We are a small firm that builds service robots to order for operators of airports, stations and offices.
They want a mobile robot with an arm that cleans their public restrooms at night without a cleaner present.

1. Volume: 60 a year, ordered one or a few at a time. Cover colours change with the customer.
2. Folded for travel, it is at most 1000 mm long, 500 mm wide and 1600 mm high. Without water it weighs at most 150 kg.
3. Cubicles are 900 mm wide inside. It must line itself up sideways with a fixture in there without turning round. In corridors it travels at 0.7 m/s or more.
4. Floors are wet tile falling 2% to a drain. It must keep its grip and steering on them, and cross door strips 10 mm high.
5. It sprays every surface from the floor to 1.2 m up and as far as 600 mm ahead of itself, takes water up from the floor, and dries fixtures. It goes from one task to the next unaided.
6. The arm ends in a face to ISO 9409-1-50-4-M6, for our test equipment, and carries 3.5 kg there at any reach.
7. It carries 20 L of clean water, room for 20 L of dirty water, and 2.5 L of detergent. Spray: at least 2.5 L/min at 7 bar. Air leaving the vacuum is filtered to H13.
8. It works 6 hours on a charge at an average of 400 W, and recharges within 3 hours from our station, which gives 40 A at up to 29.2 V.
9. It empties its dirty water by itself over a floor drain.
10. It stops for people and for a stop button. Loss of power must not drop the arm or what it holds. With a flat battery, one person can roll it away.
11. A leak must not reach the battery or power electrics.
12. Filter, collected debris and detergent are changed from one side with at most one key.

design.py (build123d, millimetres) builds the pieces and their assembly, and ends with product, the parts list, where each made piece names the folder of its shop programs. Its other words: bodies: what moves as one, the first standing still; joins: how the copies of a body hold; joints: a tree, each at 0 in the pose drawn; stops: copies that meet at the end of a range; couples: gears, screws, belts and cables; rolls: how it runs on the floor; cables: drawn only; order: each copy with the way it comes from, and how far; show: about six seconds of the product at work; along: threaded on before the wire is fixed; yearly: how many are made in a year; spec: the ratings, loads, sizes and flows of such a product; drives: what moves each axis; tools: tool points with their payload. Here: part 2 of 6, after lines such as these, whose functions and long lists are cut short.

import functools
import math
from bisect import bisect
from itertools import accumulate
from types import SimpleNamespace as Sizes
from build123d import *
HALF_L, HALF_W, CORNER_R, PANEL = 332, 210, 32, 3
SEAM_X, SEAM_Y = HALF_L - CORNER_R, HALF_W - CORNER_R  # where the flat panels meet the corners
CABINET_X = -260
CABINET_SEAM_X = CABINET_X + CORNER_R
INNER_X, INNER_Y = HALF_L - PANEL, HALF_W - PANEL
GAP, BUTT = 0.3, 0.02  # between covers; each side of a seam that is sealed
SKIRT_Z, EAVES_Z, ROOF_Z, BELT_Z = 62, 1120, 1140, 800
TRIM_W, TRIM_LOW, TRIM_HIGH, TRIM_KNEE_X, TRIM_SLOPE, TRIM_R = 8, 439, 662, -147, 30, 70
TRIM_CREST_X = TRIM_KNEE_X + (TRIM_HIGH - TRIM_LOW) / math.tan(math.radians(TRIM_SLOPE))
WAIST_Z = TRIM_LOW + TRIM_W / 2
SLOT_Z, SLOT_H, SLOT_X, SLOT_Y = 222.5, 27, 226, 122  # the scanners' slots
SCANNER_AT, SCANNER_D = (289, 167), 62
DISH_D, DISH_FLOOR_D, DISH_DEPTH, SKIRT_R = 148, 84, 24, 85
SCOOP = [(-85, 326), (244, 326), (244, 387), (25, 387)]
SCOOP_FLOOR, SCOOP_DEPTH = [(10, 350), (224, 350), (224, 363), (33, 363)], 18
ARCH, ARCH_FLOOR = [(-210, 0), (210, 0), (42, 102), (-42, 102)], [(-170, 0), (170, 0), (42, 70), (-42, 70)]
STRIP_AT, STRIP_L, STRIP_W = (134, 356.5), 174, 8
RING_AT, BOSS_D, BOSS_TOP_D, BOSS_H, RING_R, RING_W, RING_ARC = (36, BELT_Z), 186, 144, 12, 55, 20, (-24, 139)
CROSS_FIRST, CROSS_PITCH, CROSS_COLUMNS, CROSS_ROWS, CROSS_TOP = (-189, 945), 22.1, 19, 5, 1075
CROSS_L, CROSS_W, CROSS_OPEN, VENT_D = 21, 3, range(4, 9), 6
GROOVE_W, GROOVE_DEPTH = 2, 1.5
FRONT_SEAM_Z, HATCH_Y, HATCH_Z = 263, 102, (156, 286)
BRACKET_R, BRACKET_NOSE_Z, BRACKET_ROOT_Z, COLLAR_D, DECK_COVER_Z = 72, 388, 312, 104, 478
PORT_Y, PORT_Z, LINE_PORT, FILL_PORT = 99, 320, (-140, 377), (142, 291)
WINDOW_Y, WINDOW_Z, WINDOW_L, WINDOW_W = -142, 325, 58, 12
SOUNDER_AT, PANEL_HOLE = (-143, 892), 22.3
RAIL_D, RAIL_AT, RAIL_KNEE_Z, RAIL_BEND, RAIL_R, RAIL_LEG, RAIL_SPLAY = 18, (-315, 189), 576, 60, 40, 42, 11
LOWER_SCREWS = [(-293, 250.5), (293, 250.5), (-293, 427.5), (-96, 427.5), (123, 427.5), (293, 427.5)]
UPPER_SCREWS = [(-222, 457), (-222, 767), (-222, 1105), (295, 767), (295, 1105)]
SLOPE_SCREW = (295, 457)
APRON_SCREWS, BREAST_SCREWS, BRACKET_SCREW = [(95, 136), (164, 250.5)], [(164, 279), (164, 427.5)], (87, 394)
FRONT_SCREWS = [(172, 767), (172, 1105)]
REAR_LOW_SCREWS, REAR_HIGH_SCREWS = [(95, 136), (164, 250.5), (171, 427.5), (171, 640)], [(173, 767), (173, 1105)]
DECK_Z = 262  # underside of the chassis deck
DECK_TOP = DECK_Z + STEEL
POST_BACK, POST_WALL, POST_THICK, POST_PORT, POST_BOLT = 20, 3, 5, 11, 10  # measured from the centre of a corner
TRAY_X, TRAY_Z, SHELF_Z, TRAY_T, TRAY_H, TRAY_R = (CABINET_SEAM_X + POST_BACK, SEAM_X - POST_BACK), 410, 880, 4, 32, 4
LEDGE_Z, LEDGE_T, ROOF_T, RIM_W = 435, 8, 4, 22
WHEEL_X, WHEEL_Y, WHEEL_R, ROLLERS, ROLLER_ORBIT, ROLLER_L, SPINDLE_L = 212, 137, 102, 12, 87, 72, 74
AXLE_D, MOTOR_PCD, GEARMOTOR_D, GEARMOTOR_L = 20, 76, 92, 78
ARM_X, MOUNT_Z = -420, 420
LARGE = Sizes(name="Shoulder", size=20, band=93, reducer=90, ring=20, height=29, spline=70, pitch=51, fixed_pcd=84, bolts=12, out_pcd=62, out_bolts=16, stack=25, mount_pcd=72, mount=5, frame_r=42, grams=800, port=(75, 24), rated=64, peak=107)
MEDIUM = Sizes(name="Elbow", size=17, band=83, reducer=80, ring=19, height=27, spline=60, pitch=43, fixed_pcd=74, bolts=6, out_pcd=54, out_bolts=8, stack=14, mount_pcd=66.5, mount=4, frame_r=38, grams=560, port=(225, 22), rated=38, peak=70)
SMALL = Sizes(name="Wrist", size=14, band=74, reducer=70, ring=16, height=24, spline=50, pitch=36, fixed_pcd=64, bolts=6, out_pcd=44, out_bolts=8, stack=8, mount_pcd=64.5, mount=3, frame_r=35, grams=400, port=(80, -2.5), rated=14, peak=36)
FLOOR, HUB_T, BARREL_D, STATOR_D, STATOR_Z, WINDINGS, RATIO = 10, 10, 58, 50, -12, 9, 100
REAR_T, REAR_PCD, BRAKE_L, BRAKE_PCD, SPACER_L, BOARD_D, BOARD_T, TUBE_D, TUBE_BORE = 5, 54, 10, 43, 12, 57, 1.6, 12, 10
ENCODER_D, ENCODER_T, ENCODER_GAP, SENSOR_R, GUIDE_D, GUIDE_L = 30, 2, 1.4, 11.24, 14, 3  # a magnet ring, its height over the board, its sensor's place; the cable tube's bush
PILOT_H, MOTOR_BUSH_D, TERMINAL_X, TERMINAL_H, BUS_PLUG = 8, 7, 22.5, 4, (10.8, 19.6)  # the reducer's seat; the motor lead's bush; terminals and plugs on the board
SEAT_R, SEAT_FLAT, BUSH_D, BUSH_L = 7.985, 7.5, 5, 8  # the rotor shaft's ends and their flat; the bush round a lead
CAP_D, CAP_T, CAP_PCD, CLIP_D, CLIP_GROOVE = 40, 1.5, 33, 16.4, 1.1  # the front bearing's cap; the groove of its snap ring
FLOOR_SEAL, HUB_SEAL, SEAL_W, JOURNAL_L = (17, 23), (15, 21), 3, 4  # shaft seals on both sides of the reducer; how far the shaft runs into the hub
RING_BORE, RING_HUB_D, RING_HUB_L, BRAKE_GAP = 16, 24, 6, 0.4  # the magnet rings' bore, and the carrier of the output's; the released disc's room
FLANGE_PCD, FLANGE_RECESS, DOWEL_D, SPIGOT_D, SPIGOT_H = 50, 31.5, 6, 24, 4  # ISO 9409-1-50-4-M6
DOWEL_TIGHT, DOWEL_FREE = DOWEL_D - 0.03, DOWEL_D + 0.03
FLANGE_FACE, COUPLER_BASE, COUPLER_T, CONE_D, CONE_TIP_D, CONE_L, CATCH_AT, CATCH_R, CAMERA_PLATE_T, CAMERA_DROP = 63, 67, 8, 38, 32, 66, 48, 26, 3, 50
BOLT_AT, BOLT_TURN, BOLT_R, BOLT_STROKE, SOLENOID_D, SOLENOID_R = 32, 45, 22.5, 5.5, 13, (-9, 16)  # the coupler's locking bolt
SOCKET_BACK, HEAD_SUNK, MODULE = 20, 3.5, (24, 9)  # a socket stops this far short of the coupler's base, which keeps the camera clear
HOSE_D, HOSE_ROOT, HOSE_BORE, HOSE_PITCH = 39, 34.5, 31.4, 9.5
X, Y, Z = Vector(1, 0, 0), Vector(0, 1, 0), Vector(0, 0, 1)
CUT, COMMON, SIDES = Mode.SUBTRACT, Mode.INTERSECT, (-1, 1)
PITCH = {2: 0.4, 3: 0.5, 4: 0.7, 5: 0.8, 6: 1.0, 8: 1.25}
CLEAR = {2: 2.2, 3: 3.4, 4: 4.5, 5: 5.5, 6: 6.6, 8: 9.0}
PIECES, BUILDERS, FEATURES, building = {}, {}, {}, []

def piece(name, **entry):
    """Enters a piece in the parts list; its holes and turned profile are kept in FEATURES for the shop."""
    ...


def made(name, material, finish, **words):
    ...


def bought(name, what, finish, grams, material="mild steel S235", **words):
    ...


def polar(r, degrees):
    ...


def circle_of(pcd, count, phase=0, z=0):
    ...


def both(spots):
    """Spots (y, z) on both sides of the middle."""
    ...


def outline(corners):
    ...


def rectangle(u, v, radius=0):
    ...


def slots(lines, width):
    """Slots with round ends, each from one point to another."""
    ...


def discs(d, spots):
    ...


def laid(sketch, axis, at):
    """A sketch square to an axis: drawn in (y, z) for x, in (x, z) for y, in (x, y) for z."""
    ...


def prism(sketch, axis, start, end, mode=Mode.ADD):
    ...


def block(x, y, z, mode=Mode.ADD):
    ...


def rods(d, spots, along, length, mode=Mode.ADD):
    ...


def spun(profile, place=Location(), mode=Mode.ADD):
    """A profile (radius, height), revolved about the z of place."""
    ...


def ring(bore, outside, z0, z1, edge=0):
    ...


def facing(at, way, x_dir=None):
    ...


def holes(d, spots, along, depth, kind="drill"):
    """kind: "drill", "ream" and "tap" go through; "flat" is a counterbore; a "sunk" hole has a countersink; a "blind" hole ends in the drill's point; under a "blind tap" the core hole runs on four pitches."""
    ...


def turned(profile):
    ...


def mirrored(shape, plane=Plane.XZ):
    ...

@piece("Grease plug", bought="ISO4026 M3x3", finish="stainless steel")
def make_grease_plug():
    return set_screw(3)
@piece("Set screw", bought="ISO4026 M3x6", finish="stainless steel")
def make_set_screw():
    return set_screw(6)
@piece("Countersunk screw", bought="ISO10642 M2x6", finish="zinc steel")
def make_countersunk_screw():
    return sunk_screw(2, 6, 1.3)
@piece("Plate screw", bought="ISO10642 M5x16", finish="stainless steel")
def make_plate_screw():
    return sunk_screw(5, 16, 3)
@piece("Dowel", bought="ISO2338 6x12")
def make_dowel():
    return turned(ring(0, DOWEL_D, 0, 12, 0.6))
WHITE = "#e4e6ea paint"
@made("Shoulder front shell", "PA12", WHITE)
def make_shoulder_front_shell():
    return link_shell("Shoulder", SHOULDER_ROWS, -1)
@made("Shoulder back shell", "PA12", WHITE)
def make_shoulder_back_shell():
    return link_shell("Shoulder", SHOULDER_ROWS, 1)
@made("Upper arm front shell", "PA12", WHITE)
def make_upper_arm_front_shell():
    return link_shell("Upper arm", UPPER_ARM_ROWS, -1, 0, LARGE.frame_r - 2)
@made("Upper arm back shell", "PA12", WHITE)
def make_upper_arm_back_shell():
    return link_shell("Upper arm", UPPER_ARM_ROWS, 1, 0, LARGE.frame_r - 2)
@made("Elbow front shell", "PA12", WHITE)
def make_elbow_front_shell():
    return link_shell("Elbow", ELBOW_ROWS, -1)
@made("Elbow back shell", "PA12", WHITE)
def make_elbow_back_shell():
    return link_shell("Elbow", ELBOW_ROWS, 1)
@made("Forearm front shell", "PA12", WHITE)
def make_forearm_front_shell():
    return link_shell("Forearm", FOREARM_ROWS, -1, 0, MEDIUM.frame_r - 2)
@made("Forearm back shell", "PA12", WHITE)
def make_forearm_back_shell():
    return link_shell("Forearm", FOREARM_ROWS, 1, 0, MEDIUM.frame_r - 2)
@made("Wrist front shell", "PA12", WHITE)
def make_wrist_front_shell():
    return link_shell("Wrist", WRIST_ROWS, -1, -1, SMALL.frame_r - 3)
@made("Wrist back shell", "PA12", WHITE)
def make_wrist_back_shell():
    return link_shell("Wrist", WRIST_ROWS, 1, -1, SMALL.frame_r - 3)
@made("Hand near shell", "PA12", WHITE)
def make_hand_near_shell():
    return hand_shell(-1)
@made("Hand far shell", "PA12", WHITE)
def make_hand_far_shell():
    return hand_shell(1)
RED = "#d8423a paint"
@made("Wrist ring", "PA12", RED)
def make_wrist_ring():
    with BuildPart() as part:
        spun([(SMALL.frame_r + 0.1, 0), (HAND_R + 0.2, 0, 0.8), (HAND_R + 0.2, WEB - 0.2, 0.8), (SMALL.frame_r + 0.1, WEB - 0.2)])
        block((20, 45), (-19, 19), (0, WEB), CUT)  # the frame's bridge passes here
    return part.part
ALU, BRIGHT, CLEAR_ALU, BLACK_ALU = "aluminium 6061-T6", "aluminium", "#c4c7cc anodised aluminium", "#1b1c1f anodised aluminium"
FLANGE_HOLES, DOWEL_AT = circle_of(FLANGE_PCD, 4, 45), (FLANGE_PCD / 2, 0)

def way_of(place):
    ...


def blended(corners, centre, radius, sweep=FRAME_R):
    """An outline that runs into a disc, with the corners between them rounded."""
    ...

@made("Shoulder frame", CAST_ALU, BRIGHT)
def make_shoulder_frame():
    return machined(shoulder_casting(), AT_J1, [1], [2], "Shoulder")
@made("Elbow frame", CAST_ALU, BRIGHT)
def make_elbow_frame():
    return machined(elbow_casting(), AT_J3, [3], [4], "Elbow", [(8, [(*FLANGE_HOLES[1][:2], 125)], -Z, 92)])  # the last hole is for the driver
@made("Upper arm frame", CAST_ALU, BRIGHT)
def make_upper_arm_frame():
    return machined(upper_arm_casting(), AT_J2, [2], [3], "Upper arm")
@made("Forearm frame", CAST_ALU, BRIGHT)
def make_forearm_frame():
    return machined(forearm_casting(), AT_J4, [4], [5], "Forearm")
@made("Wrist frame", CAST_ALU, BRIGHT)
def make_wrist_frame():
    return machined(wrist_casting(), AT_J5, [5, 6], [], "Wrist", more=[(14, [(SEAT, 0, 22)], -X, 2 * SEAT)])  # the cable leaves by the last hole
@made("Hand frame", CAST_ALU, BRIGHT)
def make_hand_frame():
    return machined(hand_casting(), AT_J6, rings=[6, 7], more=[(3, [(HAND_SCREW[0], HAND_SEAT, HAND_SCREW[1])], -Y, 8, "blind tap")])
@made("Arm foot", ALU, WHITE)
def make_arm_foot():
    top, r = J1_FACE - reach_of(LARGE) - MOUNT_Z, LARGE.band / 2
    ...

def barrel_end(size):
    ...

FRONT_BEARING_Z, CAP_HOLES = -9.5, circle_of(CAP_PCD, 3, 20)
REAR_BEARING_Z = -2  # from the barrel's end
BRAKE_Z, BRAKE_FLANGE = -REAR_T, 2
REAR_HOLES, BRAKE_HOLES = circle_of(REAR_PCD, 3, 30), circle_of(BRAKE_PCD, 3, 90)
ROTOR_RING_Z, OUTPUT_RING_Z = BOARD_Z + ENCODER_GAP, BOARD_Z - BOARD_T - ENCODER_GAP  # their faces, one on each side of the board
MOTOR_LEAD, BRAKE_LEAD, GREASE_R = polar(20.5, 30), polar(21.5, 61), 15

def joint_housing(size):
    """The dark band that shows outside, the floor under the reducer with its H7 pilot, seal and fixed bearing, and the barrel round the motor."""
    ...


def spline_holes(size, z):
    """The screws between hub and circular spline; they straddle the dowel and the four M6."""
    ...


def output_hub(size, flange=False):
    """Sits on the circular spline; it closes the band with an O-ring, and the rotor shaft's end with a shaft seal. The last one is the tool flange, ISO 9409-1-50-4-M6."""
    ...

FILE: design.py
def shaft_flats(size):
    """From and to: under the brake's disc, and under the wave generator."""
    end = barrel_end(size)
    return (end + ROTOR_RING_Z, end + REAR_BEARING_Z - 1.5), (2, size.height - 2)


def rotor_shaft(size):
    """Seats from the rear: encoder ring and brake, bearing, rotor, collar, bearing, snap ring, seal, wave generator, seal."""
    collar, rear, clip = STATOR_Z - WINDINGS / 2, barrel_end(size) + REAR_BEARING_Z, FRONT_BEARING_Z + 5
    journal, top = HUB_SEAL[0] / 2 - 0.01, size.height + JOURNAL_L
    (z0, z1), (z2, z3) = shaft_flats(size)
    with BuildPart() as part:
        spun([(6.5, z0, -0.3), (SEAT_R, z0, -0.3), (SEAT_R, z1), (8.505, rear - 0.5), (8.505, rear + 5), (9.9, rear + 5, -0.3), (9.9, collar), (11.5, collar), (11.5, FRONT_BEARING_Z - 3),
              (9.8, FRONT_BEARING_Z - 3), (9.8, FRONT_BEARING_Z), (8.505, FRONT_BEARING_Z), (8.505, clip), (CLIP_D / 2, clip), (CLIP_D / 2, clip + CLIP_GROOVE), (8.505, clip + CLIP_GROOVE),
              (8.505, 1), (SEAT_R, z2), (SEAT_R, z3 - 1), (journal, z3), (journal, top, -0.4), (6.5, top, -0.3)])
        for span in shaft_flats(size):
            block((SEAT_FLAT, 9), (-5, 5), span, CUT)
    return part.part


def with_flat(profile, z0, z1):
    """A bought hub whose bore has a flat for the rotor shaft."""
    with BuildPart() as part:
        spun(profile)
        block((SEAT_FLAT + 0.03, 8.5), (-3.5, 3.5), (z0, z1))
    return part.part


def tube_span(size):
    # the small one ends at the floor of the tool face's recess
    return barrel_end(size) + OUTPUT_RING_Z - ENCODER_T - RING_HUB_L, size.height + HUB_T + (1 if size is SMALL else SPIGOT_H)


def cable_tube(size):
    """Bonded in the hub and guided by a bush in the board; it keeps the leads off the rotor and carries the output's magnet ring."""
    return turned(ring(TUBE_BORE, TUBE_D, *tube_span(size)))


def flexspline(size):
    """The hat and the outer ring of the crossed roller bearing."""
    r, race, cup = size.reducer / 2, size.spline / 2 + 0.6, size.pitch / 2
    with BuildPart() as part:
        spun([(cup - 0.6, 0), (r, 0, -0.3), (r, size.ring, -0.3), (race, size.ring), (race, 13), (race + 1.5, 10), (race, 7), (race, 2), (cup, 2), (cup, size.height - 1), (cup - 0.6, size.height - 1)])
        holes(CLEAR[3], circle_of(size.fixed_pcd, size.bolts), Z, size.ring)
    return part.part


def circular_spline(size):
    """The rigid ring and the inner ring of the crossed roller bearing."""
    r, cup = size.spline / 2, size.pitch / 2 + 0.05
    with BuildPart() as part:
        spun([(cup, 3), (r + 0.55, 3), (r + 0.55, 7), (r + 2.05, 10), (r + 0.55, 13), (r + 0.55, size.ring), (r, size.ring), (r, size.height, -0.3), (cup, size.height)])
        holes(3, spline_holes(size, size.height), -Z, 7, "blind tap")
    return part.part


def wave_generator(size):
    r = size.pitch / 2 - 0.65
    return with_flat([(8, 2), (11, 2), (11, size.height - 10), (r, size.height - 10), (r, size.height - 2), (8, size.height - 2)], 2, size.height - 2)


def motor(stack, watts, torque, grams):
    what = f"frameless brushless motor 50x{stack}, 24 V {watts} W, {torque} N m, with winding thermistor"
    length = stack + WINDINGS
    return (bought(f"Stator 50x{stack}", what, "copper", grams)(lambda: turned(ring(31, STATOR_D - 0.04, -length, 0))),
            bought(f"Rotor 50x{stack}", what, "dark grey steel", round(grams / 3))(lambda: turned(ring(19.85, 30, -WINDINGS / 2 - stack, -WINDINGS / 2))))


MOTORS = {25: motor(25, 300, 0.95, 190), 14: motor(14, 170, 0.54, 115), 8: motor(8, 100, 0.3, 75)}


BAND = "#3a3d42 anodised aluminium"


@made("Shoulder housing", ALU, BAND)
def make_shoulder_housing():
    return joint_housing(LARGE)


@made("Shoulder hub", ALU, BRIGHT)
def make_shoulder_hub():
    return output_hub(LARGE)


@made("Shoulder rotor shaft", "steel C45", "blackened steel")
def make_shoulder_rotor_shaft():
    return rotor_shaft(LARGE)


@made("Shoulder cable tube", ALU, BRIGHT)
def make_shoulder_cable_tube():
    return cable_tube(LARGE)


@made("Elbow housing", ALU, BAND)
def make_elbow_housing():
    return joint_housing(MEDIUM)


@made("Elbow hub", ALU, BRIGHT)
def make_elbow_hub():
    return output_hub(MEDIUM)


@made("Elbow rotor shaft", "steel C45", "blackened steel")
def make_elbow_rotor_shaft():
    return rotor_shaft(MEDIUM)


@made("Elbow cable tube", ALU, BRIGHT)
def make_elbow_cable_tube():
    return cable_tube(MEDIUM)


@made("Wrist housing", ALU, BAND)
def make_wrist_housing():
    return joint_housing(SMALL)


@made("Wrist hub", ALU, BRIGHT)
def make_wrist_hub():
    return output_hub(SMALL)


@made("Wrist rotor shaft", "steel C45", "blackened steel")
def make_wrist_rotor_shaft():
    return rotor_shaft(SMALL)


@made("Wrist cable tube", ALU, BRIGHT)
def make_wrist_cable_tube():
    return cable_tube(SMALL)


def joint_pieces(size):
    """The pieces that differ from one size of joint to the next."""
    name, reducer = size.name, f"strain wave reducer size {size.size}, {RATIO}:1, hat type with crossed roller bearing and Oldham coupling"
    size.housing, size.hub, size.shaft, size.tube = [BUILDERS[f"{name} {what}"] for what in ("housing", "hub", "rotor shaft", "cable tube")]
    size.flexspline = bought(f"{name} flexspline", reducer, "steel", round(0.42 * size.grams))(lambda: flexspline(size))
    size.circular = bought(f"{name} circular spline", reducer, "steel", round(0.44 * size.grams))(lambda: circular_spline(size))
    size.wave = bought(f"{name} wave generator", reducer, "steel", round(0.14 * size.grams))(lambda: wave_generator(size))
    size.seal = piece(f"{name} seal", bought=f"ORING {size.reducer - 4}x2")(lambda: o_ring(size.reducer - 4))


def o_ring(bore, cord=2):
    with BuildPart() as part:
        Torus((bore + cord) / 2, cord / 2)
    return part.part


for joint_size in (LARGE, MEDIUM, SMALL):
    joint_pieces(joint_size)


@made("White wrist housing", ALU, WHITE)
def make_white_wrist_housing():
    return joint_housing(SMALL)


@made("Tool flange", ALU, BAND)
def make_tool_flange():
    return output_hub(SMALL, flange=True)


@made("Rear plate", ALU, BRIGHT)
def make_rear_plate():
    """z = 0 at the barrel's end. It carries the rear bearing and the brake."""
    with BuildPart() as part:
        spun([(11, -REAR_T), (BARREL_D / 2, -REAR_T, -0.3), (BARREL_D / 2, 0), (STATOR_D / 2 - 0.01, 0), (STATOR_D / 2 - 0.01, 3, -0.5), (13.01, 3, -0.3), (13.01, REAR_BEARING_Z - 1), (11, REAR_BEARING_Z - 1)])
        holes(CLEAR[2], [(x, y, -REAR_T) for x, y, _ in REAR_HOLES], Z, REAR_T)
        holes(3, [(x, y, -REAR_T) for x, y, _ in BRAKE_HOLES], Z, REAR_T + 3, "tap")
        holes(MOTOR_BUSH_D, [(*MOTOR_LEAD, -REAR_T)], Z, BUSH_L)
    return part.part


@made("Bearing cap", "stainless steel 304", "stainless steel")
def make_bearing_cap():
    """Shuts the front bearing's outer ring in its seat, against the wave generator's thrust of 107 N at most."""
    with BuildPart() as part:
        spun(ring(23.5, CAP_D, -CAP_T, 0))
        holes(CLEAR[2], [(x, y, -CAP_T) for x, y, _ in CAP_HOLES], Z, CAP_T, "sunk")
    return part.part


@bought("Snap ring", "snap ring without lugs for a 17 shaft, 16.4 x 19.4 x 1", "spring steel", 0.6, "spring steel", flexible=True)
def make_snap_ring():
    with BuildPart() as part:
        spun(ring(CLIP_D, CLIP_D + 3, 0, 1))
        block((0, CLIP_D), (-1, 1), (0, 1), CUT)
    return part.part


def shaft_seal(bore, outside):
    """z = 0 at its back; the lip looks toward the grease."""
    r, rim = bore / 2, outside / 2
    return turned([(r + 0.8, 0), (rim, 0), (rim, SEAL_W), (rim - 1, SEAL_W), (rim - 1, 1), (r + 1.3, 1), (r + 0.7, SEAL_W - 0.4), (r - 0.1, SEAL_W - 0.9)])


SHAFT_SEAL = f"radial shaft seal {{}} x {{}} x {SEAL_W} for grease, NBR"


@bought("Floor seal", SHAFT_SEAL.format(*FLOOR_SEAL), "black rubber", 1, "rubber NBR")
def make_floor_seal():
    return shaft_seal(*FLOOR_SEAL)


@bought("Hub seal", SHAFT_SEAL.format(*HUB_SEAL), "black rubber", 1, "rubber NBR")
def make_hub_seal():
    return shaft_seal(*HUB_SEAL)


@bought("Lead grommet", "rubber sleeve grommet 3 x 5.4 x 8", "black rubber", 1, "rubber EPDM")
def make_lead_grommet():
    return turned(ring(3, BUSH_D + 0.4, 0, BUSH_L))


@bought("Motor grommet", "rubber sleeve grommet 5 x 7.4 x 8", "black rubber", 1, "rubber EPDM")
def make_motor_grommet():
    return turned(ring(5, MOTOR_BUSH_D + 0.4, 0, BUSH_L))


@bought("Wave spring", "wave spring washer 22 x 25.8, 1 high under 25 N", "spring steel", 1, "spring steel")
def make_wave_spring():
    return turned(ring(22, 25.8, 0, 1))  # the room that its waves fill


BRAKE = "spring-applied brake 24 V 5 W, 0.8 N m, bore 16 with a flat"


@bought("Brake coil", BRAKE, "blackened steel", 55)
def make_brake_coil():
    with BuildPart() as part:
        spun([(15.2, 0), (24.8, 0), (24.8, -BRAKE_FLANGE), (18, -BRAKE_FLANGE), (18, -BRAKE_L), (10.5, -BRAKE_L), (10.5, -3 - BRAKE_GAP), (15.2, -3 - BRAKE_GAP)])
        rods(CLEAR[3], BRAKE_HOLES, -Z, BRAKE_FLANGE, CUT)
        prism(slots([(MOTOR_LEAD, tuple(1.3 * c for c in MOTOR_LEAD))], 5), "z", -BRAKE_FLANGE, 0, CUT)
    return part.part


@bought("Brake disc", BRAKE, "steel", 15)
def make_brake_disc():
    """The disc floats on the splines of its hub; both are drawn as one"""
    tail = ROTOR_RING_Z + ENCODER_T - BRAKE_Z + 0.5  # leaves room to set the rotor's magnet ring
    return with_flat([(8, 1.5), (10, 1.5), (10, -1), (15, -1), (15, -3), (10, -3), (10, tail), (8, tail)], tail, 1.5)


# Poles 1.28 wide: their field has died away within 2 mm, so neither ring reaches the sensor on the other face of the board.
NONIUS = f"axial nonius magnet ring {RING_BORE} x {ENCODER_D} x {ENCODER_T} on a steel back, 32 and 31 pole pairs, for the {{}}"


@bought("Rotor encoder ring", NONIUS.format("rotor"), "dark grey steel", 6)
def make_rotor_encoder_ring():
    return turned(ring(RING_BORE + 0.03, ENCODER_D, 0, ENCODER_T))


@bought("Output encoder ring", NONIUS.format("output"), "dark grey steel", 6)
def make_output_encoder_ring():
    return turned(ring(RING_BORE + 0.03, ENCODER_D, -ENCODER_T, 0))


RING_SCREWS = [facing((*polar(RING_HUB_D / 2, a), -ENCODER_T - RING_HUB_L / 2), (*polar(1, a), 0)) for a in (45, 135)]


@made("Ring carrier", ALU, BRIGHT)
def make_ring_carrier():
    """Slides on the cable tube with the output's magnet ring. It is set on a 0.3 shim over the sensor and locked; taken off, it frees board and hub."""
    r, spigot, back = TUBE_D / 2 + 0.025, RING_BORE / 2 - 0.01, -ENCODER_T - RING_HUB_L
    with BuildPart() as part:
        spun([(r, back, -0.3), (RING_HUB_D / 2, back, -0.5), (RING_HUB_D / 2, -ENCODER_T), (spigot, -ENCODER_T), (spigot, 0, -0.3), (r, 0, -0.3)])
        for place in RING_SCREWS:
            holes(3, [place.position], -way_of(place), RING_HUB_D / 2 - r + 0.3, "tap")
    return part.part


@bought("Tube bush", "polymer plain bush 12 x 14 x 3", "#d9d2a8 plastic", 1, "POM")
def make_tube_bush():
    return turned(ring(TUBE_D + 0.06, GUIDE_D - 0.05, -GUIDE_L / 2, GUIDE_L / 2, 0.3))


def stud(length):
    return [{"male": True, "d": 3, "pitch": PITCH[3], "from": [0, 0, 0], "to": [0, 0, -length]}]


@bought("Board spacer", "hexagon spacer M3 x 12, male and female", "brass", 2, "brass C360", threads=stud(8))
def make_board_spacer():
    with BuildPart() as part:
        prism(outline([polar(5 / math.sqrt(3), 60 * k) for k in range(6)]), "z", 0, SPACER_L)
        rods(3, [(0, 0, 0)], -Z, 8)
        holes(3, [(0, 0, SPACER_L)], -Z, 7, "blind tap")
    return part.part


BOARD_HOLE, BOARD_BORE = 3.2, GUIDE_D
TERMINALS, PHASE_HOLES = [(s * TERMINAL_X, 0, 0) for s in SIDES], [(4.8 * k, -23.6, 0) for k in (-1, 0, 1)]


@made("Joint board", "FR4", "green")
def make_joint_board():
    """Lacquered against splashes, but for its terminals and plugs."""
    with BuildPart() as part:
        spun(ring(BOARD_BORE, BOARD_D, 0, BOARD_T))
        rods(BOARD_HOLE, [*BRAKE_HOLES, *TERMINALS], Z, BOARD_T, CUT)
        rods(1.6, PHASE_HOLES, Z, BOARD_T, CUT)
    return part.part


# ================================================================ tool coupler and wrist camera, z = 0 on the tool flange
CAMERA, CAMERA_HOLES = (25, 90, 25), [(-CAMERA_DROP, s * 22.5) for s in SIDES]


@made("Camera plate", "aluminium 5052-H32", BLACK_ALU)
def make_camera_plate():
    with BuildPart() as part:
        prism(blended([(0, -22), (0, 22), (-CAMERA_DROP + 11, 30, 3), (-CAMERA_DROP - 11, 30, 4), (-CAMERA_DROP - 11, -30, 4), (-CAMERA_DROP + 11, -30, 3)], (0, 0), COUPLER_BASE / 2), "z", 0, CAMERA_PLATE_T)
        rods(FLANGE_RECESS + 0.3, [(0, 0, 0)], Z, CAMERA_PLATE_T, CUT)
        rods(CLEAR[6], [*FLANGE_HOLES, (*DOWEL_AT, 0)], Z, CAMERA_PLATE_T, CUT)
        rods(CLEAR[3], [(*s, 0) for s in CAMERA_HOLES], Z, CAMERA_PLATE_T, CUT)
    return part.part


CONE_Z = CAMERA_PLATE_T + COUPLER_T
LEAD_Z = CAMERA_PLATE_T + COUPLER_T / 2
BOLT_PLACE = Rot(0, 0, -BOLT_TURN) * facing((0, 0, CONE_Z + BOLT_AT), X)


@made("Coupler", ALU, BLACK_ALU)
def make_coupler():
    """A cone that enters a tool's socket. J7 turns its cross pin behind the socket's ledge, and the bolt then springs out and stops it turning back."""
    base, top, well = CAMERA_PLATE_T, CONE_Z, MODULE[0] / 2 + 0.5
    with BuildPart() as part:
        spun([(well, -4, -0.5), (FLANGE_RECESS / 2 - 0.01, -4, -0.5), (FLANGE_RECESS / 2 - 0.01, base), (COUPLER_BASE / 2, base, -0.3), (COUPLER_BASE / 2, top, -1), (CONE_D / 2, top), (CONE_TIP_D / 2, top + CONE_L, -2), (0, top + CONE_L), (0, top), (well, top)])
        holes(5, [(0, 0, top)], Z, BOLT_AT - SOLENOID_D / 2 + 1)  # the bolt's lead
        holes(BUSH_D, [(-COUPLER_BASE / 2, 0, LEAD_Z)], X, COUPLER_BASE / 2 - well + 1)  # the camera's lead
        holes(11, [(x, y, top) for x, y, _ in FLANGE_HOLES], -Z, HEAD_SUNK, "flat")
        holes(CLEAR[6], [(x, y, base) for x, y, _ in FLANGE_HOLES], Z, COUPLER_T - HEAD_SUNK)
        holes(DOWEL_TIGHT, [(*DOWEL_AT, base)], Z, COUPLER_T, "ream")
        holes(DOWEL_TIGHT, [(CONE_D / 2, 0, top + CATCH_AT)], -X, CONE_D, "ream")
        holes(SOLENOID_D, [(BOLT_PLACE * Pos(0, 0, CONE_D / 2)).position], -way_of(BOLT_PLACE), CONE_D / 2 - SOLENOID_R[0], "blind")
    return part.part


@piece("Catch pin", bought="ISO2338 6x40", finish="blackened steel")
def make_catch_pin():
    return turned(ring(0, DOWEL_D, 0, 40, 0.6))


SOLENOID = "sealed solenoid bolt 13 x 25, 24 V 4 W, stroke 5.5, sprung out"


@bought("Lock solenoid", SOLENOID, "blackened steel", 18)
def make_lock_solenoid():
    (back, front), r = SOLENOID_R, SOLENOID_D / 2 - 0.03
    return turned([(0, back), (r, back), (r, front), (3.05, front), (3.05, 8), (4.1, 8), (4.1, 6 - BOLT_STROKE), (0, 6 - BOLT_STROKE)])


@bought("Lock bolt", SOLENOID, "blackened steel", 4, "stainless steel 420")
def make_lock_bolt():
    return turned([(0, 6), (4, 6), (4, 8), (3, 8), (3, BOLT_R, -0.5), (0, BOLT_R)])


@bought("Tool module", "potted RS-485 node 24 V, with one switched output and a coaxial feed-through", "black plastic", 9, "PA6")
def make_tool_module():
    return turned(ring(0, MODULE[0], -MODULE[1], 0, 0.5))


@bought("Depth camera", "stereo depth camera 90 x 25 x 25, GMSL with 12 V 2 W over its coaxial lead", "#1c1d20 plastic", 72, "ABS")
def make_depth_camera():
    with BuildPart() as part:
        prism(slots([((0, -(CAMERA[1] - CAMERA[0]) / 2), (0, (CAMERA[1] - CAMERA[0]) / 2))], CAMERA[0]), "z", 0, CAMERA[2])
        fillet(part.edges().group_by(Axis.Z)[-1], 3)
        rods(8, [(0, y, CAMERA[2]) for y in (-22, -4, 8, 22)], -Z, 0.6, CUT)
        holes(3, [(0, y, 0) for _, y in CAMERA_HOLES], Z, 6, "blind tap")
    return part.part


# ================================================================ covers
SILVER, BLACK = "#b9bdc5 paint", "#1d1e22 paint"


def trim_edge(rise, first=CABINET_SEAM_X, last=SEAM_X):
    """The line that runs rise above the middle of the red trim, from front to rear."""
    lead = rise * math.tan(math.radians(TRIM_SLOPE / 2))
    return [(first, TRIM_LOW + rise), (TRIM_KNEE_X - lead, TRIM_LOW + rise, TRIM_R - rise), (TRIM_CREST_X - lead, TRIM_HIGH + rise, TRIM_R + rise), (last, TRIM_HIGH + rise)]


def trim_band(low, high):
    return outline([*trim_edge(low, CABINET_SEAM_X + GAP, SEAM_X - GAP), *trim_edge(high, CABINET_SEAM_X + GAP, SEAM_X - GAP)[::-1]])


def grown(corners, by):
    """A convex outline, drawn anticlockwise, with its side k moved out by by[k]."""
    out = []
    for k, c in enumerate(corners):
        (p, q), (r, s) = [tuple((Vector(b) - Vector(a)).normalized().cross(Z))[:2] for a, b in ((corners[k - 1], c), (c, corners[(k + 1) % len(corners)]))]
        out.append((c[0] + (by[k - 1] * s - by[k] * q) / (p * s - q * r), c[1] + (by[k] * p - by[k - 1] * r) / (p * s - q * r)))
    return out


def pressed(mouth, floor, depth, wall):
    """A recess in the near side: its hollow, or with a wall the bulge behind it."""
    runs = [(Vector(a) - Vector(c)).dot((Vector(b) - Vector(a)).normalized().cross(Z)) for a, b, c in zip(mouth, mouth[1:] + mouth[:1], floor)]
    by = [wall * math.tan(math.atan2(depth, run) / 2) for run in runs]
    return [laid(outline(grown(shape, by)), "y", -HALF_W + down + wall) for shape, down in ((mouth, 0), (floor, depth))]


def dish(wall):
    slope = wall * math.tan(math.atan2(DISH_DEPTH, (DISH_D - DISH_FLOOR_D) / 2) / 2)
    return [(0, wall), (DISH_D / 2 + slope, wall), (DISH_FLOOR_D / 2 + slope, DISH_DEPTH + wall, 14 + wall), (0, DISH_DEPTH + wall)]


@functools.cache
def formed_lower_panel():
    """The near lower side as it leaves the mould: two wheel dishes, the scoop for the strip light, and the bevel of the arch."""
    with BuildPart() as part:
        block((-SEAM_X + GAP, SEAM_X - GAP), (-HALF_W, -INNER_Y), (WHEEL_R - SKIRT_R, WAIST_Z - GAP))
        for wall, mode in ((PANEL, Mode.ADD), (0, CUT)):
            loft(pressed(SCOOP, SCOOP_FLOOR, SCOOP_DEPTH, wall), ruled=True, mode=mode)
            loft(pressed(ARCH, ARCH_FLOOR, DISH_DEPTH, wall), ruled=True, mode=mode)
            for s in SIDES:
                spun(dish(wall), facing((s * WHEEL_X, -HALF_W, WHEEL_R), Y), mode)
        block((-SEAM_X, SEAM_X), (-HALF_W, 0), (-10, WHEEL_R - SKIRT_R), CUT)
    return part.part


def slot_cuts(edge):
    return slots([((s * (edge + SLOT_H / 2), SLOT_Z), (s * 400, SLOT_Z)) for s in SIDES], SLOT_H)


def lower_panel_outline():
    low, x = WHEEL_R - SKIRT_R, SEAM_X - GAP
    with BuildSketch() as sketch:
        add(outline([(-x, SKIRT_Z - 10), (-WHEEL_X - 22, low, 60), (-WHEEL_X + 24, low, 60), (-50, 70, 30), (50, 70, 30), (WHEEL_X - 24, low, 60), (WHEEL_X + 22, low, 60), (x, SKIRT_Z - 10), (x, WAIST_Z - GAP), (-x, WAIST_Z - GAP)]))
        add(outline([(-SEAM_X, 700), *trim_edge(-TRIM_W / 2 - 0.1, -SEAM_X), (SEAM_X, 700)]), mode=CUT)
        add(slot_cuts(SLOT_X), mode=CUT)
    return sketch.sketch


def strip_window():
    return Pos(*STRIP_AT) * rectangle((-STRIP_L / 2, STRIP_L / 2), (-STRIP_W / 2, STRIP_W / 2), 2.6)


LOWER_GROOVES = [((s * 140, SLOT_Z), (s * (SLOT_X + 2), SLOT_Z)) for s in SIDES]
SCOOP_TAIL, TAIL_W = ((-246, 328.5), (-72, 328.5)), 5
CROSS_SCREWS = [(s * 20, 0) for s in SIDES]


@made("Near lower panel", "ABS", SILVER)
def make_near_lower_panel():
    with BuildPart() as part:
        add(formed_lower_panel())
        prism(lower_panel_outline(), "y", -HALF_W, -HALF_W + 40, COMMON)
        prism(strip_window(), "y", -HALF_W, -HALF_W + 40, CUT)
        prism(slots(LOWER_GROOVES, GROOVE_W), "y", -HALF_W, -HALF_W + GROOVE_DEPTH, CUT)
        prism(slots([SCOOP_TAIL], TAIL_W), "y", -HALF_W, -HALF_W + GROOVE_DEPTH, CUT)
        holes(CLEAR[4], [(x, -HALF_W, z) for x, z in LOWER_SCREWS], Y, PANEL)
        holes(4, [(s * WHEEL_X + u * math.sqrt(0.5), -HALF_W + DISH_DEPTH, WHEEL_R + u * math.sqrt(0.5)) for s in SIDES for u, _ in CROSS_SCREWS], Y, PANEL)
    return part.part


@made("Far lower panel", "ABS", SILVER)
def make_far_lower_panel():
    return mirrored(make_near_lower_panel())


def boss(wall):
    """The section of the light's boss, measured out from the near side."""
    slope = wall * math.tan(math.atan2(BOSS_H, (BOSS_D - BOSS_TOP_D) / 2) / 2)
    return [(BOSS_D / 2 + 12, -wall), (BOSS_D / 2 - 4 - slope, -wall, 16 + wall), (BOSS_TOP_D / 2 - slope, BOSS_H - wall, 12 - wall), (0, BOSS_H - wall)]


@functools.cache
def formed_upper_panel():
    with BuildPart() as part:
        block((CABINET_SEAM_X + GAP, SEAM_X - GAP), (-HALF_W, -INNER_Y), (WAIST_Z - 20, EAVES_Z - GAP))
        for wall, mode in ((0, Mode.ADD), (PANEL, CUT)):
            spun([(0, -PANEL - wall), (BOSS_D / 2 + 12, -PANEL - wall), *boss(wall)], facing((RING_AT[0], -HALF_W, RING_AT[1]), -Y), mode)
    return part.part


def cross_field():
    """(x, z) of the closed crosses, of the open ones, and of the vents between those; the rows climb at the slope of the trim."""
    rise = CROSS_PITCH * math.tan(math.radians(TRIM_SLOPE))
    spots = [(CROSS_FIRST[0] + i * CROSS_PITCH, CROSS_FIRST[1] + (i - 2 * k) * rise, i, k) for i in range(CROSS_COLUMNS) for k in range(CROSS_ROWS)]
    spots = [s for s in spots if s[1] < CROSS_TOP]
    return [s[:2] for s in spots if s[2] not in CROSS_OPEN], [s[:2] for s in spots if s[2] in CROSS_OPEN], [(x, z - rise) for x, z, i, k in spots if i in CROSS_OPEN and k < CROSS_ROWS - 1 and 925 < z - rise < 1015]


def cross_strokes(x, z):
    u, v = polar((CROSS_L - CROSS_W) / 2, TRIM_SLOPE)
    return [((x - u, z - s * v), (x + u, z + s * v)) for s in SIDES]


def crosses(spots):
    one = slots(cross_strokes(0, 0), CROSS_W)
    return Sketch([Pos(x, z) * one.face() for x, z in spots])


def ring_arc(width):
    with BuildSketch() as sketch:
        SlotArc(Edge.make_circle(RING_R, start_angle=RING_ARC[0], end_angle=sum(RING_ARC)), width)
    return sketch.sketch


UPPER_GROOVES = [((CABINET_SEAM_X - 2, BELT_Z), (-98, BELT_Z)), ((172, BELT_Z), (SEAM_X + 2, BELT_Z)),
                 *[tuple(tuple(c + s * v for c, v in zip(RING_AT, polar(r, TRIM_SLOPE))) for r in (134, 286)) for s in SIDES]]


def upper_panel_outline():
    return outline([*trim_edge(TRIM_W / 2 + 0.1, CABINET_SEAM_X + GAP, SEAM_X - GAP), (SEAM_X - GAP, EAVES_Z - GAP), (CABINET_SEAM_X + GAP, EAVES_Z - GAP)])

@made("Near upper panel", "ABS", "#1d1e22 plastic")
def make_near_upper_panel():
    blind, open_, vents = cross_field()
    with BuildPart() as part:
        add(formed_upper_panel())
        prism(upper_panel_outline(), "y", -HALF_W - 20, -INNER_Y, COMMON)
        for turn in (0, 180):
            prism(Pos(*RING_AT) * Rot(0, 0, turn) * ring_arc(RING_W), "y", -HALF_W - 20, -INNER_Y, CUT)
        prism(slots(UPPER_GROOVES, GROOVE_W), "y", -HALF_W, -HALF_W + GROOVE_DEPTH, CUT)
        prism(crosses(blind), "y", -HALF_W, -HALF_W + GROOVE_DEPTH, CUT)
        prism(crosses(open_), "y", -HALF_W, -INNER_Y, CUT)
        holes(VENT_D, [(x, -HALF_W, z) for x, z in vents], Y, PANEL)
        holes(CLEAR[4], [(x, -HALF_W, z) for x, z in UPPER_SCREWS], Y, PANEL)
    return part.part


@made("Far upper panel", "ABS", "#1d1e22 plastic")
def make_far_upper_panel():
    return mirrored(make_near_upper_panel())


@made("Sloping panel", "ABS", SILVER)
def make_sloping_panel():
    with BuildPart() as part:
        prism(outline([(-110, WAIST_Z), (SEAM_X - GAP, WAIST_Z), (SEAM_X - GAP, TRIM_HIGH), (-110, TRIM_HIGH)]) + rectangle((-126, 0), (WAIST_Z, 500)), "y", 0, PANEL)
        prism(outline([(-SEAM_X, 700), *trim_edge(-TRIM_W / 2 - 0.1, -SEAM_X), (SEAM_X, 700)]), "y", 0, PANEL, CUT)
        rods(CLEAR[4], [(SLOPE_SCREW[0], 0, SLOPE_SCREW[1])], Y, PANEL, CUT)
    return part.part


@made("Near side trim", "PA12", RED)
def make_near_side_trim():
    """A T section: the red rib shows between the black and the silver panel, which are bonded to its back."""
    with BuildPart() as part:
        prism(trim_band(-TRIM_W / 2, TRIM_W / 2), "y", -HALF_W - 0.6, -INNER_Y)
        prism(trim_band(-16, 16) & rectangle((-100, 274), (0, 700)), "y", -INNER_Y, -INNER_Y + 2)
    return part.part


@made("Far side trim", "PA12", RED)
def make_far_side_trim():
    return mirrored(make_near_side_trim())


def plan(inset, front=-HALF_L, rear=HALF_L):
    return rectangle((front + inset, rear - inset), (-HALF_W + inset, HALF_W - inset), CORNER_R - inset)


def nose(inset, radius=BRACKET_R, rear=-HALF_L + 20):
    """The arm bracket from above."""
    r = radius - inset
    with BuildSketch() as sketch:
        add(discs(2 * r, [(ARM_X, 0)]))
        add(rectangle((ARM_X, rear), (-r, r)))
    return sketch.sketch


@made("Front trim", "ABS", RED)
def make_front_trim():
    with BuildPart() as part:
        prism(plan(-0.6) + nose(-0.6), "z", TRIM_LOW - TRIM_W / 2, WAIST_Z)
        prism(plan(PANEL - 0.2) + nose(PANEL), "z", 0, WAIST_Z, CUT)
        block((CABINET_SEAM_X, 400), (-300, 300), (0, 500), CUT)
    return part.part


@made("Rear trim", "ABS", RED)
def make_rear_trim():
    with BuildPart() as part:
        prism(plan(-0.6) - plan(PANEL), "z", TRIM_HIGH - TRIM_W / 2, TRIM_HIGH + TRIM_W / 2)
        block((-400, SEAM_X), (-300, 300), (0, 700), CUT)
    return part.part


def corner_cover(low, high):
    """A quarter round, taped to its post."""
    height = high - low
    with BuildPart() as part:
        spun(ring(2 * (CORNER_R - PANEL), 2 * CORNER_R, 0, height))
        block((0, 40), (0, 40), (0, height), COMMON)
    return part.part


SLOT_LOW, SLOT_HIGH = SLOT_Z - SLOT_H / 2, SLOT_Z + SLOT_H / 2
CORNERS = {"Front corner": (SLOT_HIGH + 0.1, TRIM_LOW - TRIM_W / 2 - 0.1), "Rear corner": (SLOT_HIGH + 0.1, TRIM_HIGH - TRIM_W / 2 - 0.1),
           "Long black corner": (WAIST_Z + 0.1, BELT_Z - 0.75), "Short black corner": (TRIM_HIGH + TRIM_W / 2 + 0.1, BELT_Z - 0.75), "Top corner": (BELT_Z + 0.75, EAVES_Z - GAP)}


@made("Front corner", "PA12", SILVER)
def make_front_corner():
    return corner_cover(*CORNERS["Front corner"])


@made("Rear corner", "PA12", SILVER)
def make_rear_corner():
    return corner_cover(*CORNERS["Rear corner"])


@made("Long black corner", "PA12", BLACK)
def make_long_black_corner():
    return corner_cover(*CORNERS["Long black corner"])


@made("Short black corner", "PA12", BLACK)
def make_short_black_corner():
    return corner_cover(*CORNERS["Short black corner"])


@made("Top corner", "PA12", BLACK)
def make_top_corner():
    return corner_cover(*CORNERS["Top corner"])


@made("Skirt corner", "PA12", SILVER)
def make_skirt_corner():
    """A quarter round with a flange behind each of its two panels."""
    r, high = CORNER_R - PANEL, SLOT_LOW - 0.1 - SKIRT_Z
    with BuildPart() as part:
        add(corner_cover(0, high))
        prism(outline([(-10, r), (r, r, r - 0.01), (r, -10), (r - 2, -10), (r - 2, r - 2, r - 2), (-10, r - 2)]), "z", 0, high - 5)
    return part.part


def slot_liner(side):
    """The front corner's scanner housing: it lines the slot, takes the two lowest cover screws and hangs under the deck."""
    sx, sy = SCANNER_AT
    floor = SLOT_LOW - 0.5
    with BuildPart() as part:
        prism(plan(PANEL) & outline([(-340, 118), (-262, 118), (-222, 158), (-222, 220), (-340, 220)]), "z", floor, DECK_Z)
        with BuildPart(mode=Mode.PRIVATE) as rim:
            prism(plan(0) & rectangle((-340, -200), (100, 220)), "z", floor, DECK_Z)
            prism(slots([((-SLOT_X - SLOT_H / 2, SLOT_Z), (-400, SLOT_Z))], SLOT_H - 0.4), "y", 0, 220, COMMON)
            prism(slots([((SLOT_Y + SLOT_H / 2, SLOT_Z), (400, SLOT_Z))], SLOT_H - 0.4), "x", -340, 0, COMMON)
        add(rim.part)
        with BuildPart(mode=Mode.PRIVATE) as hollow:
            prism(outline([(-340, 100), (-282, 100), (-205, 177), (-205, 220), (-340, 220)]), "z", floor, DECK_Z)
            prism(slots([((-SLOT_X - SLOT_H / 2, SLOT_Z), (-400, SLOT_Z))], SLOT_H - 4), "y", 0, 220, COMMON)
            prism(slots([((SLOT_Y + SLOT_H / 2, SLOT_Z), (400, SLOT_Z))], SLOT_H - 4), "x", -340, 0, COMMON)
        add(hollow.part, mode=CUT)
        rods(SCANNER_D + 1, [(-sx, sy, SLOT_Z)], Z, DECK_Z - SLOT_Z, CUT)
        rods(16, [(*RAIL_AT, DECK_Z), (CABINET_SEAM_X + POST_PORT, SEAM_Y - POST_PORT, DECK_Z)], -Z, 9, CUT)  # for screw heads
        rods(8, [(-abs(x), abs(y), DECK_Z) for x, y in all_ears(ON_DECK) if abs(x) > 220 and abs(y) > 125], -Z, 2, CUT)  # and for screw tips
        rods(3.3, [(x, y, DECK_Z) for x, y in LINER_SCREWS], -Z, 14, CUT)
        rods(5, [(LOWER_SCREWS[0][0], INNER_Y, LOWER_SCREWS[0][1])], -Y, 7, CUT)
        rods(5, [(-INNER_X, *APRON_SCREWS[1])], X, 7, CUT)
    return part.part if side > 0 else mirrored(part.part)


SCANNER_TOP, LINER_SCREWS = DECK_Z - 9, [(-254, 140), (-300, 126)]


@made("Right slot liner", "PA12", "#b5302c paint")
def make_right_slot_liner():
    return slot_liner(1)


@made("Left slot liner", "PA12", "#b5302c paint")
def make_left_slot_liner():
    return slot_liner(-1)


@made("Wheel cross", "PA12", BLACK)
def make_wheel_cross():
    """Stands in a wheel dish, z = 0 on its floor; the arms' undersides follow the dish."""
    top = DISH_DEPTH - 4
    arms = lambda tip, w: outline([c for k in range(4) for c in ((*tuple(Vector(tip, -w).rotate(Axis.Z, 90 * k))[:2], w - 0.5), (*tuple(Vector(tip, w).rotate(Axis.Z, 90 * k))[:2], w - 0.5), (*tuple(Vector(w, w).rotate(Axis.Z, 90 * k))[:2], 16 - w))])
    with BuildPart() as part:
        prism(arms(66, 11), "z", 0, top - 6)
        loft([laid(arms(66, 11), "z", top - 6), laid(arms(61, 5), "z", top)], ruled=True)
        spun([(0, 0), (DISH_FLOOR_D / 2 - 5, 0), (DISH_FLOOR_D / 2 + 2, 2), (DISH_D / 2 - 0.4, DISH_DEPTH), (0, DISH_DEPTH)], mode=COMMON)
        rods(2.8, [(u, v, 0) for u, v in CROSS_SCREWS], Z, 12, CUT)
    return part.part


END_Y = SEAM_Y - GAP
MAGNETS = [(s * (HATCH_Y - 8), FRONT_SEAM_Z - 27) for s in SIDES]
HATCH_T = 1.5


@made("Apron", "PA12", SILVER)
def make_apron():
    """The lower front: the hatch's rebate, the ends of the scanner slots, and a scoop in the lower edge."""
    scoop = lambda w: [laid(outline([(-y - w, SKIRT_Z - 1), (y + w, SKIRT_Z - 1), (top + w, z + w, 30), (-top - w, z + w, 30)]), "x", -HALF_L + deep + w) for y, top, z, deep in ((100, 50, 126, 0), (62, 34, 76, 14))]
    with BuildPart() as part:
        prism(rectangle((-END_Y, END_Y), (SKIRT_Z, FRONT_SEAM_Z - GAP)) - slot_cuts(SLOT_Y), "x", -HALF_L, -INNER_X)
        loft(scoop(2.5), ruled=True)
        loft(scoop(0), ruled=True, mode=CUT)
        block((-400, -300), (-200, 200), (0, SKIRT_Z), CUT)
        block((-HALF_L, -HALF_L + HATCH_T), (-HATCH_Y - GAP, HATCH_Y + GAP), (HATCH_Z[0] - GAP, FRONT_SEAM_Z), CUT)
        block((-HALF_L, -INNER_X), (-HATCH_Y + 18, HATCH_Y - 18), (HATCH_Z[0] + 8, FRONT_SEAM_Z - 10), CUT)
        rods(8.6, [(-HALF_L, y, z) for y, z in MAGNETS], X, PANEL, CUT)
        rods(CLEAR[4], [(-HALF_L, y, z) for y, z in both(APRON_SCREWS)], X, PANEL, CUT)
    return part.part


@made("Hatch", "steel DC01", SILVER)
def make_hatch():
    """Pressed at its top edge with about 30 N, it tips over the apron's edge, and its lower edge swings out to be gripped."""
    with BuildPart() as part:
        prism(rectangle((-HATCH_Y, HATCH_Y), HATCH_Z, 2), "x", 0, HATCH_T)
    return part.part


def bracket_body(wall):
    """The bracket's cover: round in front, its underside sloping back to the body."""
    slope = (BRACKET_NOSE_Z - BRACKET_ROOT_Z) / (-HALF_L - ARM_X + BRACKET_R)
    under = lambda x: BRACKET_ROOT_Z + (-HALF_L - x) * slope + wall * math.hypot(1, slope) - 3
    with BuildPart() as part:
        prism(nose(wall, rear=-HALF_L + 20), "z", 280, TRIM_LOW - TRIM_W / 2 - 0.1 + wall)
        prism(outline([(-500, under(-500)), (-300, under(-300)), (-300, 270), (-500, 270)]), "y", -80, 80, CUT)
        bottom = part.faces().filter_by(GeomType.PLANE).sort_by(lambda f: f.normal_at().Z)[0]
        fillet([e for e in bottom.edges() if e.center().X < -HALF_L + 10], 12 - wall)
    return part.part


@made("Bracket cover", "PA12", SILVER)
def make_bracket_cover():
    y, z = BRACKET_SCREW
    with BuildPart() as part:
        add(bracket_body(0))
        prism(rectangle((-y - 7, y + 7), (z - 8, z + 8), 4), "x", -INNER_X, -INNER_X + 12)  # ears behind the breast panel
        add(bracket_body(PANEL), mode=CUT)
        block((-INNER_X + 12, -300), (-100, 100), (270, 450), CUT)
        block((-INNER_X + 1, -300), (-100, 100), (270, z - 12), CUT)
        rods(3.3, [(-INNER_X, s * y, z) for s in SIDES], X, 12, CUT)
    return part.part


@made("Breast panel", "ABS", SILVER)
def make_breast_panel():
    """The front above the apron, with the ports of hoses and lines and the depth camera's window."""
    with BuildPart() as part:
        prism(rectangle((-END_Y, END_Y), (FRONT_SEAM_Z, TRIM_LOW - TRIM_W / 2 - 0.1)), "x", 0, PANEL)
        prism(rectangle((-BRACKET_R - GAP, BRACKET_R + GAP), (BRACKET_ROOT_Z - 5, 460), 8), "x", 0, PANEL, CUT)
        prism(rectangle((-HATCH_Y - GAP, HATCH_Y + GAP), (240, HATCH_Z[1] + GAP), 2), "x", 0, PANEL, CUT)
        prism(slots([((WINDOW_Y, WINDOW_Z - (WINDOW_L - WINDOW_W) / 2), (WINDOW_Y, WINDOW_Z + (WINDOW_L - WINDOW_W) / 2))], WINDOW_W), "x", 0, PANEL, CUT)
        rods(HOSE_D + 1, [(0, s * PORT_Y, PORT_Z) for s in SIDES], X, PANEL, CUT)
        rods(LINE_HOLE, [(0, *LINE_PORT)], X, PANEL, CUT)
        rods(16, [(0, *FILL_PORT)], X, PANEL, CUT)
        rods(CLEAR[4], [(0, y, z) for y, z in both([*BREAST_SCREWS, BRACKET_SCREW])], X, PANEL, CUT)
    return part.part


def black_end(low, screws, openings=()):
    with BuildPart() as part:
        prism(rectangle((-END_Y, END_Y), (low, EAVES_Z - GAP)), "x", 0, PANEL)
        block((0, GROOVE_DEPTH), (-SEAM_Y, SEAM_Y), (BELT_Z - GROOVE_W / 2, BELT_Z + GROOVE_W / 2), CUT)
        holes(CLEAR[4], [(0, y, z) for y, z in both(screws)], X, PANEL)
        for spot in openings:
            rods(PANEL_HOLE, [(0, *spot)], X, PANEL, CUT)
    return part.part


FRONT_FOOT_SCREW = (172, 457)  # under the deck cover


@made("Front panel", "ABS", "#1d1e22 plastic")
def make_front_panel():
    return black_end(WAIST_Z + 0.1, [*FRONT_SCREWS, FRONT_FOOT_SCREW], [SOUNDER_AT])


@made("Rear upper panel", "ABS", "#1d1e22 plastic")
def make_rear_upper_panel():
    return black_end(TRIM_HIGH + TRIM_W / 2 + 0.1, REAR_HIGH_SCREWS)


@made("Rear lower panel", "ABS", SILVER)
def make_rear_lower_panel():
    with BuildPart() as part:
        prism(rectangle((-END_Y, END_Y), (SKIRT_Z, TRIM_HIGH - TRIM_W / 2 - 0.1)) - slot_cuts(SLOT_Y), "x", 0, PANEL)
        rods(CLEAR[4], [(0, y, z) for y, z in both(REAR_LOW_SCREWS)], X, PANEL, CUT)
    return part.part


LEDGE_SCREWS = [(-290, s * 120) for s in SIDES]


def deck_body(wall):
    with BuildPart() as part:
        prism(plan(wall, rear=-100), "z", WAIST_Z - wall, DECK_COVER_Z - wall)
        fillet(part.edges().group_by(Axis.Z)[-1], 28 - wall)
        with BuildPart() as collar:
            prism(nose(wall, COLLAR_D / 2, -290), "z", WAIST_Z - wall, DECK_COVER_Z - 1 - wall)
            fillet(collar.edges().group_by(Axis.Z)[-1], 4 - wall)
        with BuildPart() as rim:
            prism(nose(wall, rear=-320), "z", WAIST_Z - wall, WAIST_Z + 7 - wall)
            fillet(rim.edges().group_by(Axis.Z)[-1], 6 - wall)
    return part.part


@made("Deck cover", "PA12", BLACK)
def make_deck_cover():
    """The black step in front of the cabinet, and the collar round the arm's foot."""
    with BuildPart() as part:
        add(deck_body(0))
        add(deck_body(2.5), mode=CUT)
        rods(10, [(x, y, LEDGE_Z + LEDGE_T) for x, y in LEDGE_SCREWS], Z, DECK_COVER_Z - LEDGE_Z - LEDGE_T - 1)
        prism(plan(-GAP, CABINET_X), "z", 400, 500, CUT)
        block((CABINET_SEAM_X - 6, 0), (-300, 300), (400, 500), CUT)
        rods(LARGE.band + 0.8, [(ARM_X, 0, 400)], Z, 100, CUT)
        rods(RAIL_D + 0.6, [(RAIL_AT[0], s * RAIL_AT[1], 400) for s in SIDES], Z, 100, CUT)
        rods(3.3, [(x, y, LEDGE_Z + LEDGE_T) for x, y in LEDGE_SCREWS], Z, 14, CUT)
    return part.part


RAIL_Z, RAIL_EDGE, RAIL_PIN_R, RAIL_SPACER_D = LEDGE_Z + LEDGE_T, 1, 6.3, 12
RAIL_PLACES = [Pos(RAIL_AT[0], s * RAIL_AT[1], RAIL_Z) * Rot(0, 0, s * RAIL_SPLAY) for s in SIDES]


@made("Rail", "stainless steel 304", "polished stainless steel")
def make_rail():
    straight = RAIL_KNEE_Z - RAIL_Z
    with BuildPart() as part:
        with BuildLine(Plane.XZ) as path:
            upright = Line((0, 0), (0, straight))
            knee = JernArc(upright @ 1, upright % 1, RAIL_R, -RAIL_BEND)
            Line(knee @ 1, knee @ 1 + (knee % 1) * RAIL_LEG)
        sweep(discs(RAIL_D, [(0, 0)]), path.line)
        chamfer([face.edge() for face in part.faces().filter_by(GeomType.PLANE)], RAIL_EDGE)
        holes(8, [(0, 0, 0)], Z, 24, "blind tap")
        holes(3, [(RAIL_PIN_R, 0, 0)], Z, 8, "blind")
    return part.part


@made("Rail spacer", "stainless steel 304", "stainless steel")
def make_rail_spacer():
    """Stands in the short post, round the rail's tie screw."""
    return turned(ring(CLEAR[8], RAIL_SPACER_D, DECK_TOP, LEDGE_Z))


@piece("Rail pin", bought="ISO2338 3x12")
def make_rail_pin():
    return turned(ring(0, 3, 0, 12, 0.3))


ROOF_BOLTS = [(x, s * (SEAM_Y - POST_PORT)) for x in (CABINET_SEAM_X + POST_PORT, SEAM_X - POST_PORT) for s in SIDES]
ROOF_MIDDLE = (CABINET_X + HALF_L) / 2


@made("Roof rim", "PA12", BLACK)
def make_roof_rim():
    """One side's half of the rounded edge; the roof deck lies in its rebate."""
    with BuildPart() as part:
        prism(plan(0, CABINET_X), "z", EAVES_Z, ROOF_Z)
        fillet(part.edges().group_by(Axis.Z)[-1], 18)
        with BuildPart(mode=CUT) as hollow:
            prism(plan(PANEL, CABINET_X), "z", EAVES_Z - 1, ROOF_Z - ROOF_T - 2.5)
            fillet(hollow.edges().group_by(Axis.Z)[-1], 12)
        prism(plan(RIM_W + 5, CABINET_X), "z", EAVES_Z + 5, ROOF_Z - ROOF_T)  # a rib under the rebate
        prism(plan(RIM_W + 8, CABINET_X), "z", EAVES_Z, ROOF_Z, CUT)
        for x, y in ROOF_BOLTS:
            prism(slots([((x, y), (x + math.copysign(18, x), y + math.copysign(18, y)))], 28), "z", EAVES_Z, ROOF_Z - ROOF_T)
        prism(plan(RIM_W - GAP, CABINET_X), "z", ROOF_Z - ROOF_T, ROOF_Z, CUT)
        rods(16.4, [(x, y, EAVES_Z) for x, y in ROOF_BOLTS], Z, 20, CUT)
        block((-300, 400), (-BUTT, 300), (1100, 1200), CUT)
    return part.part


@made("Ring lens", "acrylic", "#ff5a55 plastic")
def make_ring_lens():
    with BuildPart() as part:
        prism(ring_arc(RING_W - 0.2), "z", 0, 5)
    return part.part


CARRIER_H, LIGHT_BOARD_D, LIGHT_BOARD_BORE, LIGHT_SCREWS, LIGHT_PLUG = 10, 128, 56, circle_of(72, 3, 90), 44
HANGER_X, HANGER_Y = 26, 191  # the carrier's screws in the shelf, from the light's middle and from the robot's


@made("Light carrier", "PA12", "white plastic")
def make_light_carrier():
    """Hangs under the shelf and holds the light board behind the lenses, so that no lead ties the side panel."""
    top, screw_z = SHELF_Z - RING_AT[1], INNER_Y - BOARD_T - HANGER_Y
    with BuildPart() as part:
        spun(ring(60, 80, 0, CARRIER_H))
        for x in (-HANGER_X, HANGER_X):
            prism(outline([(24, 0), (top, 0), (top, screw_z + 6), (top - 12, screw_z + 6), (top - 22, CARRIER_H), (24, CARRIER_H)]), "x", x - 5, x + 5)
            rods(2.8, [(x, top, screw_z)], -Y, 11, CUT)
        rods(2.3, LIGHT_SCREWS, Z, CARRIER_H, CUT)
    return part.part


@made("Light board", "FR4", "white")
def make_light_board():
    with BuildPart() as part:
        spun(ring(LIGHT_BOARD_BORE, LIGHT_BOARD_D, 0, BOARD_T))
        rods(BOARD_HOLE, LIGHT_SCREWS, Z, BOARD_T, CUT)
    return part.part


@bought("Strip light", "LED strip light 24 V 3 W, white, 180 long, IP67", "white plastic", 25, "PC")
def make_strip_light():
    with BuildPart() as part:
        prism(rectangle((-STRIP_L / 2 + 0.2, STRIP_L / 2 - 0.2), (-STRIP_W / 2 + 0.2, STRIP_W / 2 - 0.2), 2.6), "z", 0, PANEL + 1)
        block((-STRIP_L / 2 - 3, STRIP_L / 2 + 3), (-7, 7), (-6, 0))
    return part.part


# ================================================================ chassis and frame
MILD, SHEET_ALU, COATED = "mild steel S235", "aluminium 5052-H32", "#26272b paint"
TUB_FLOOR_X, END_PLATE_Y, END_PLATE_Z, RIB_X, TUB_R, TUB_BORE = 262, 112, 129, 204, 4, 50.3
MOTOR_HOLES = circle_of(MOTOR_PCD, 4, 45)
DRAIN_AT, DRAIN_Z, DRAIN_D = (286, -60), 296, 25
# Bought units that stand on the deck or the shelf: (x, y), the way their two ears lie, and how far the screws are apart.
ON_DECK = {"Strainer": [((225, -152), "y", 62)], "Pump": [((85, -152), "y", 86)], "Unloader": [((-52, -152), "y", 50)], "Injector": [((-108, -152), "y", 50)],
           "Spray valve": [((-166, -152), "y", 50)], "Drain valve": [(DRAIN_AT, "y", 70)],
           "Wheel controller": [((-125, 152), "x", 132), ((25, 152), "x", 132)], "Contactor": [((135, 152), "y", 62), ((195, 152), "y", 62)],
           "Main fuse": [((173, 66), "y", 84)], "Fuse block": [((215, 66), "y", 84), ((275, 66), "y", 84)], "Converter": [((-177.5, 66), "y", 76)], "Leak sensor": [((-110, -98), "x", 40)],
           "Port elbow": [((-268, s * PORT_Y), "y", 56) for s in SIDES], "Camera stand": [((-280, WINDOW_Y + 2), "x", 18)]}
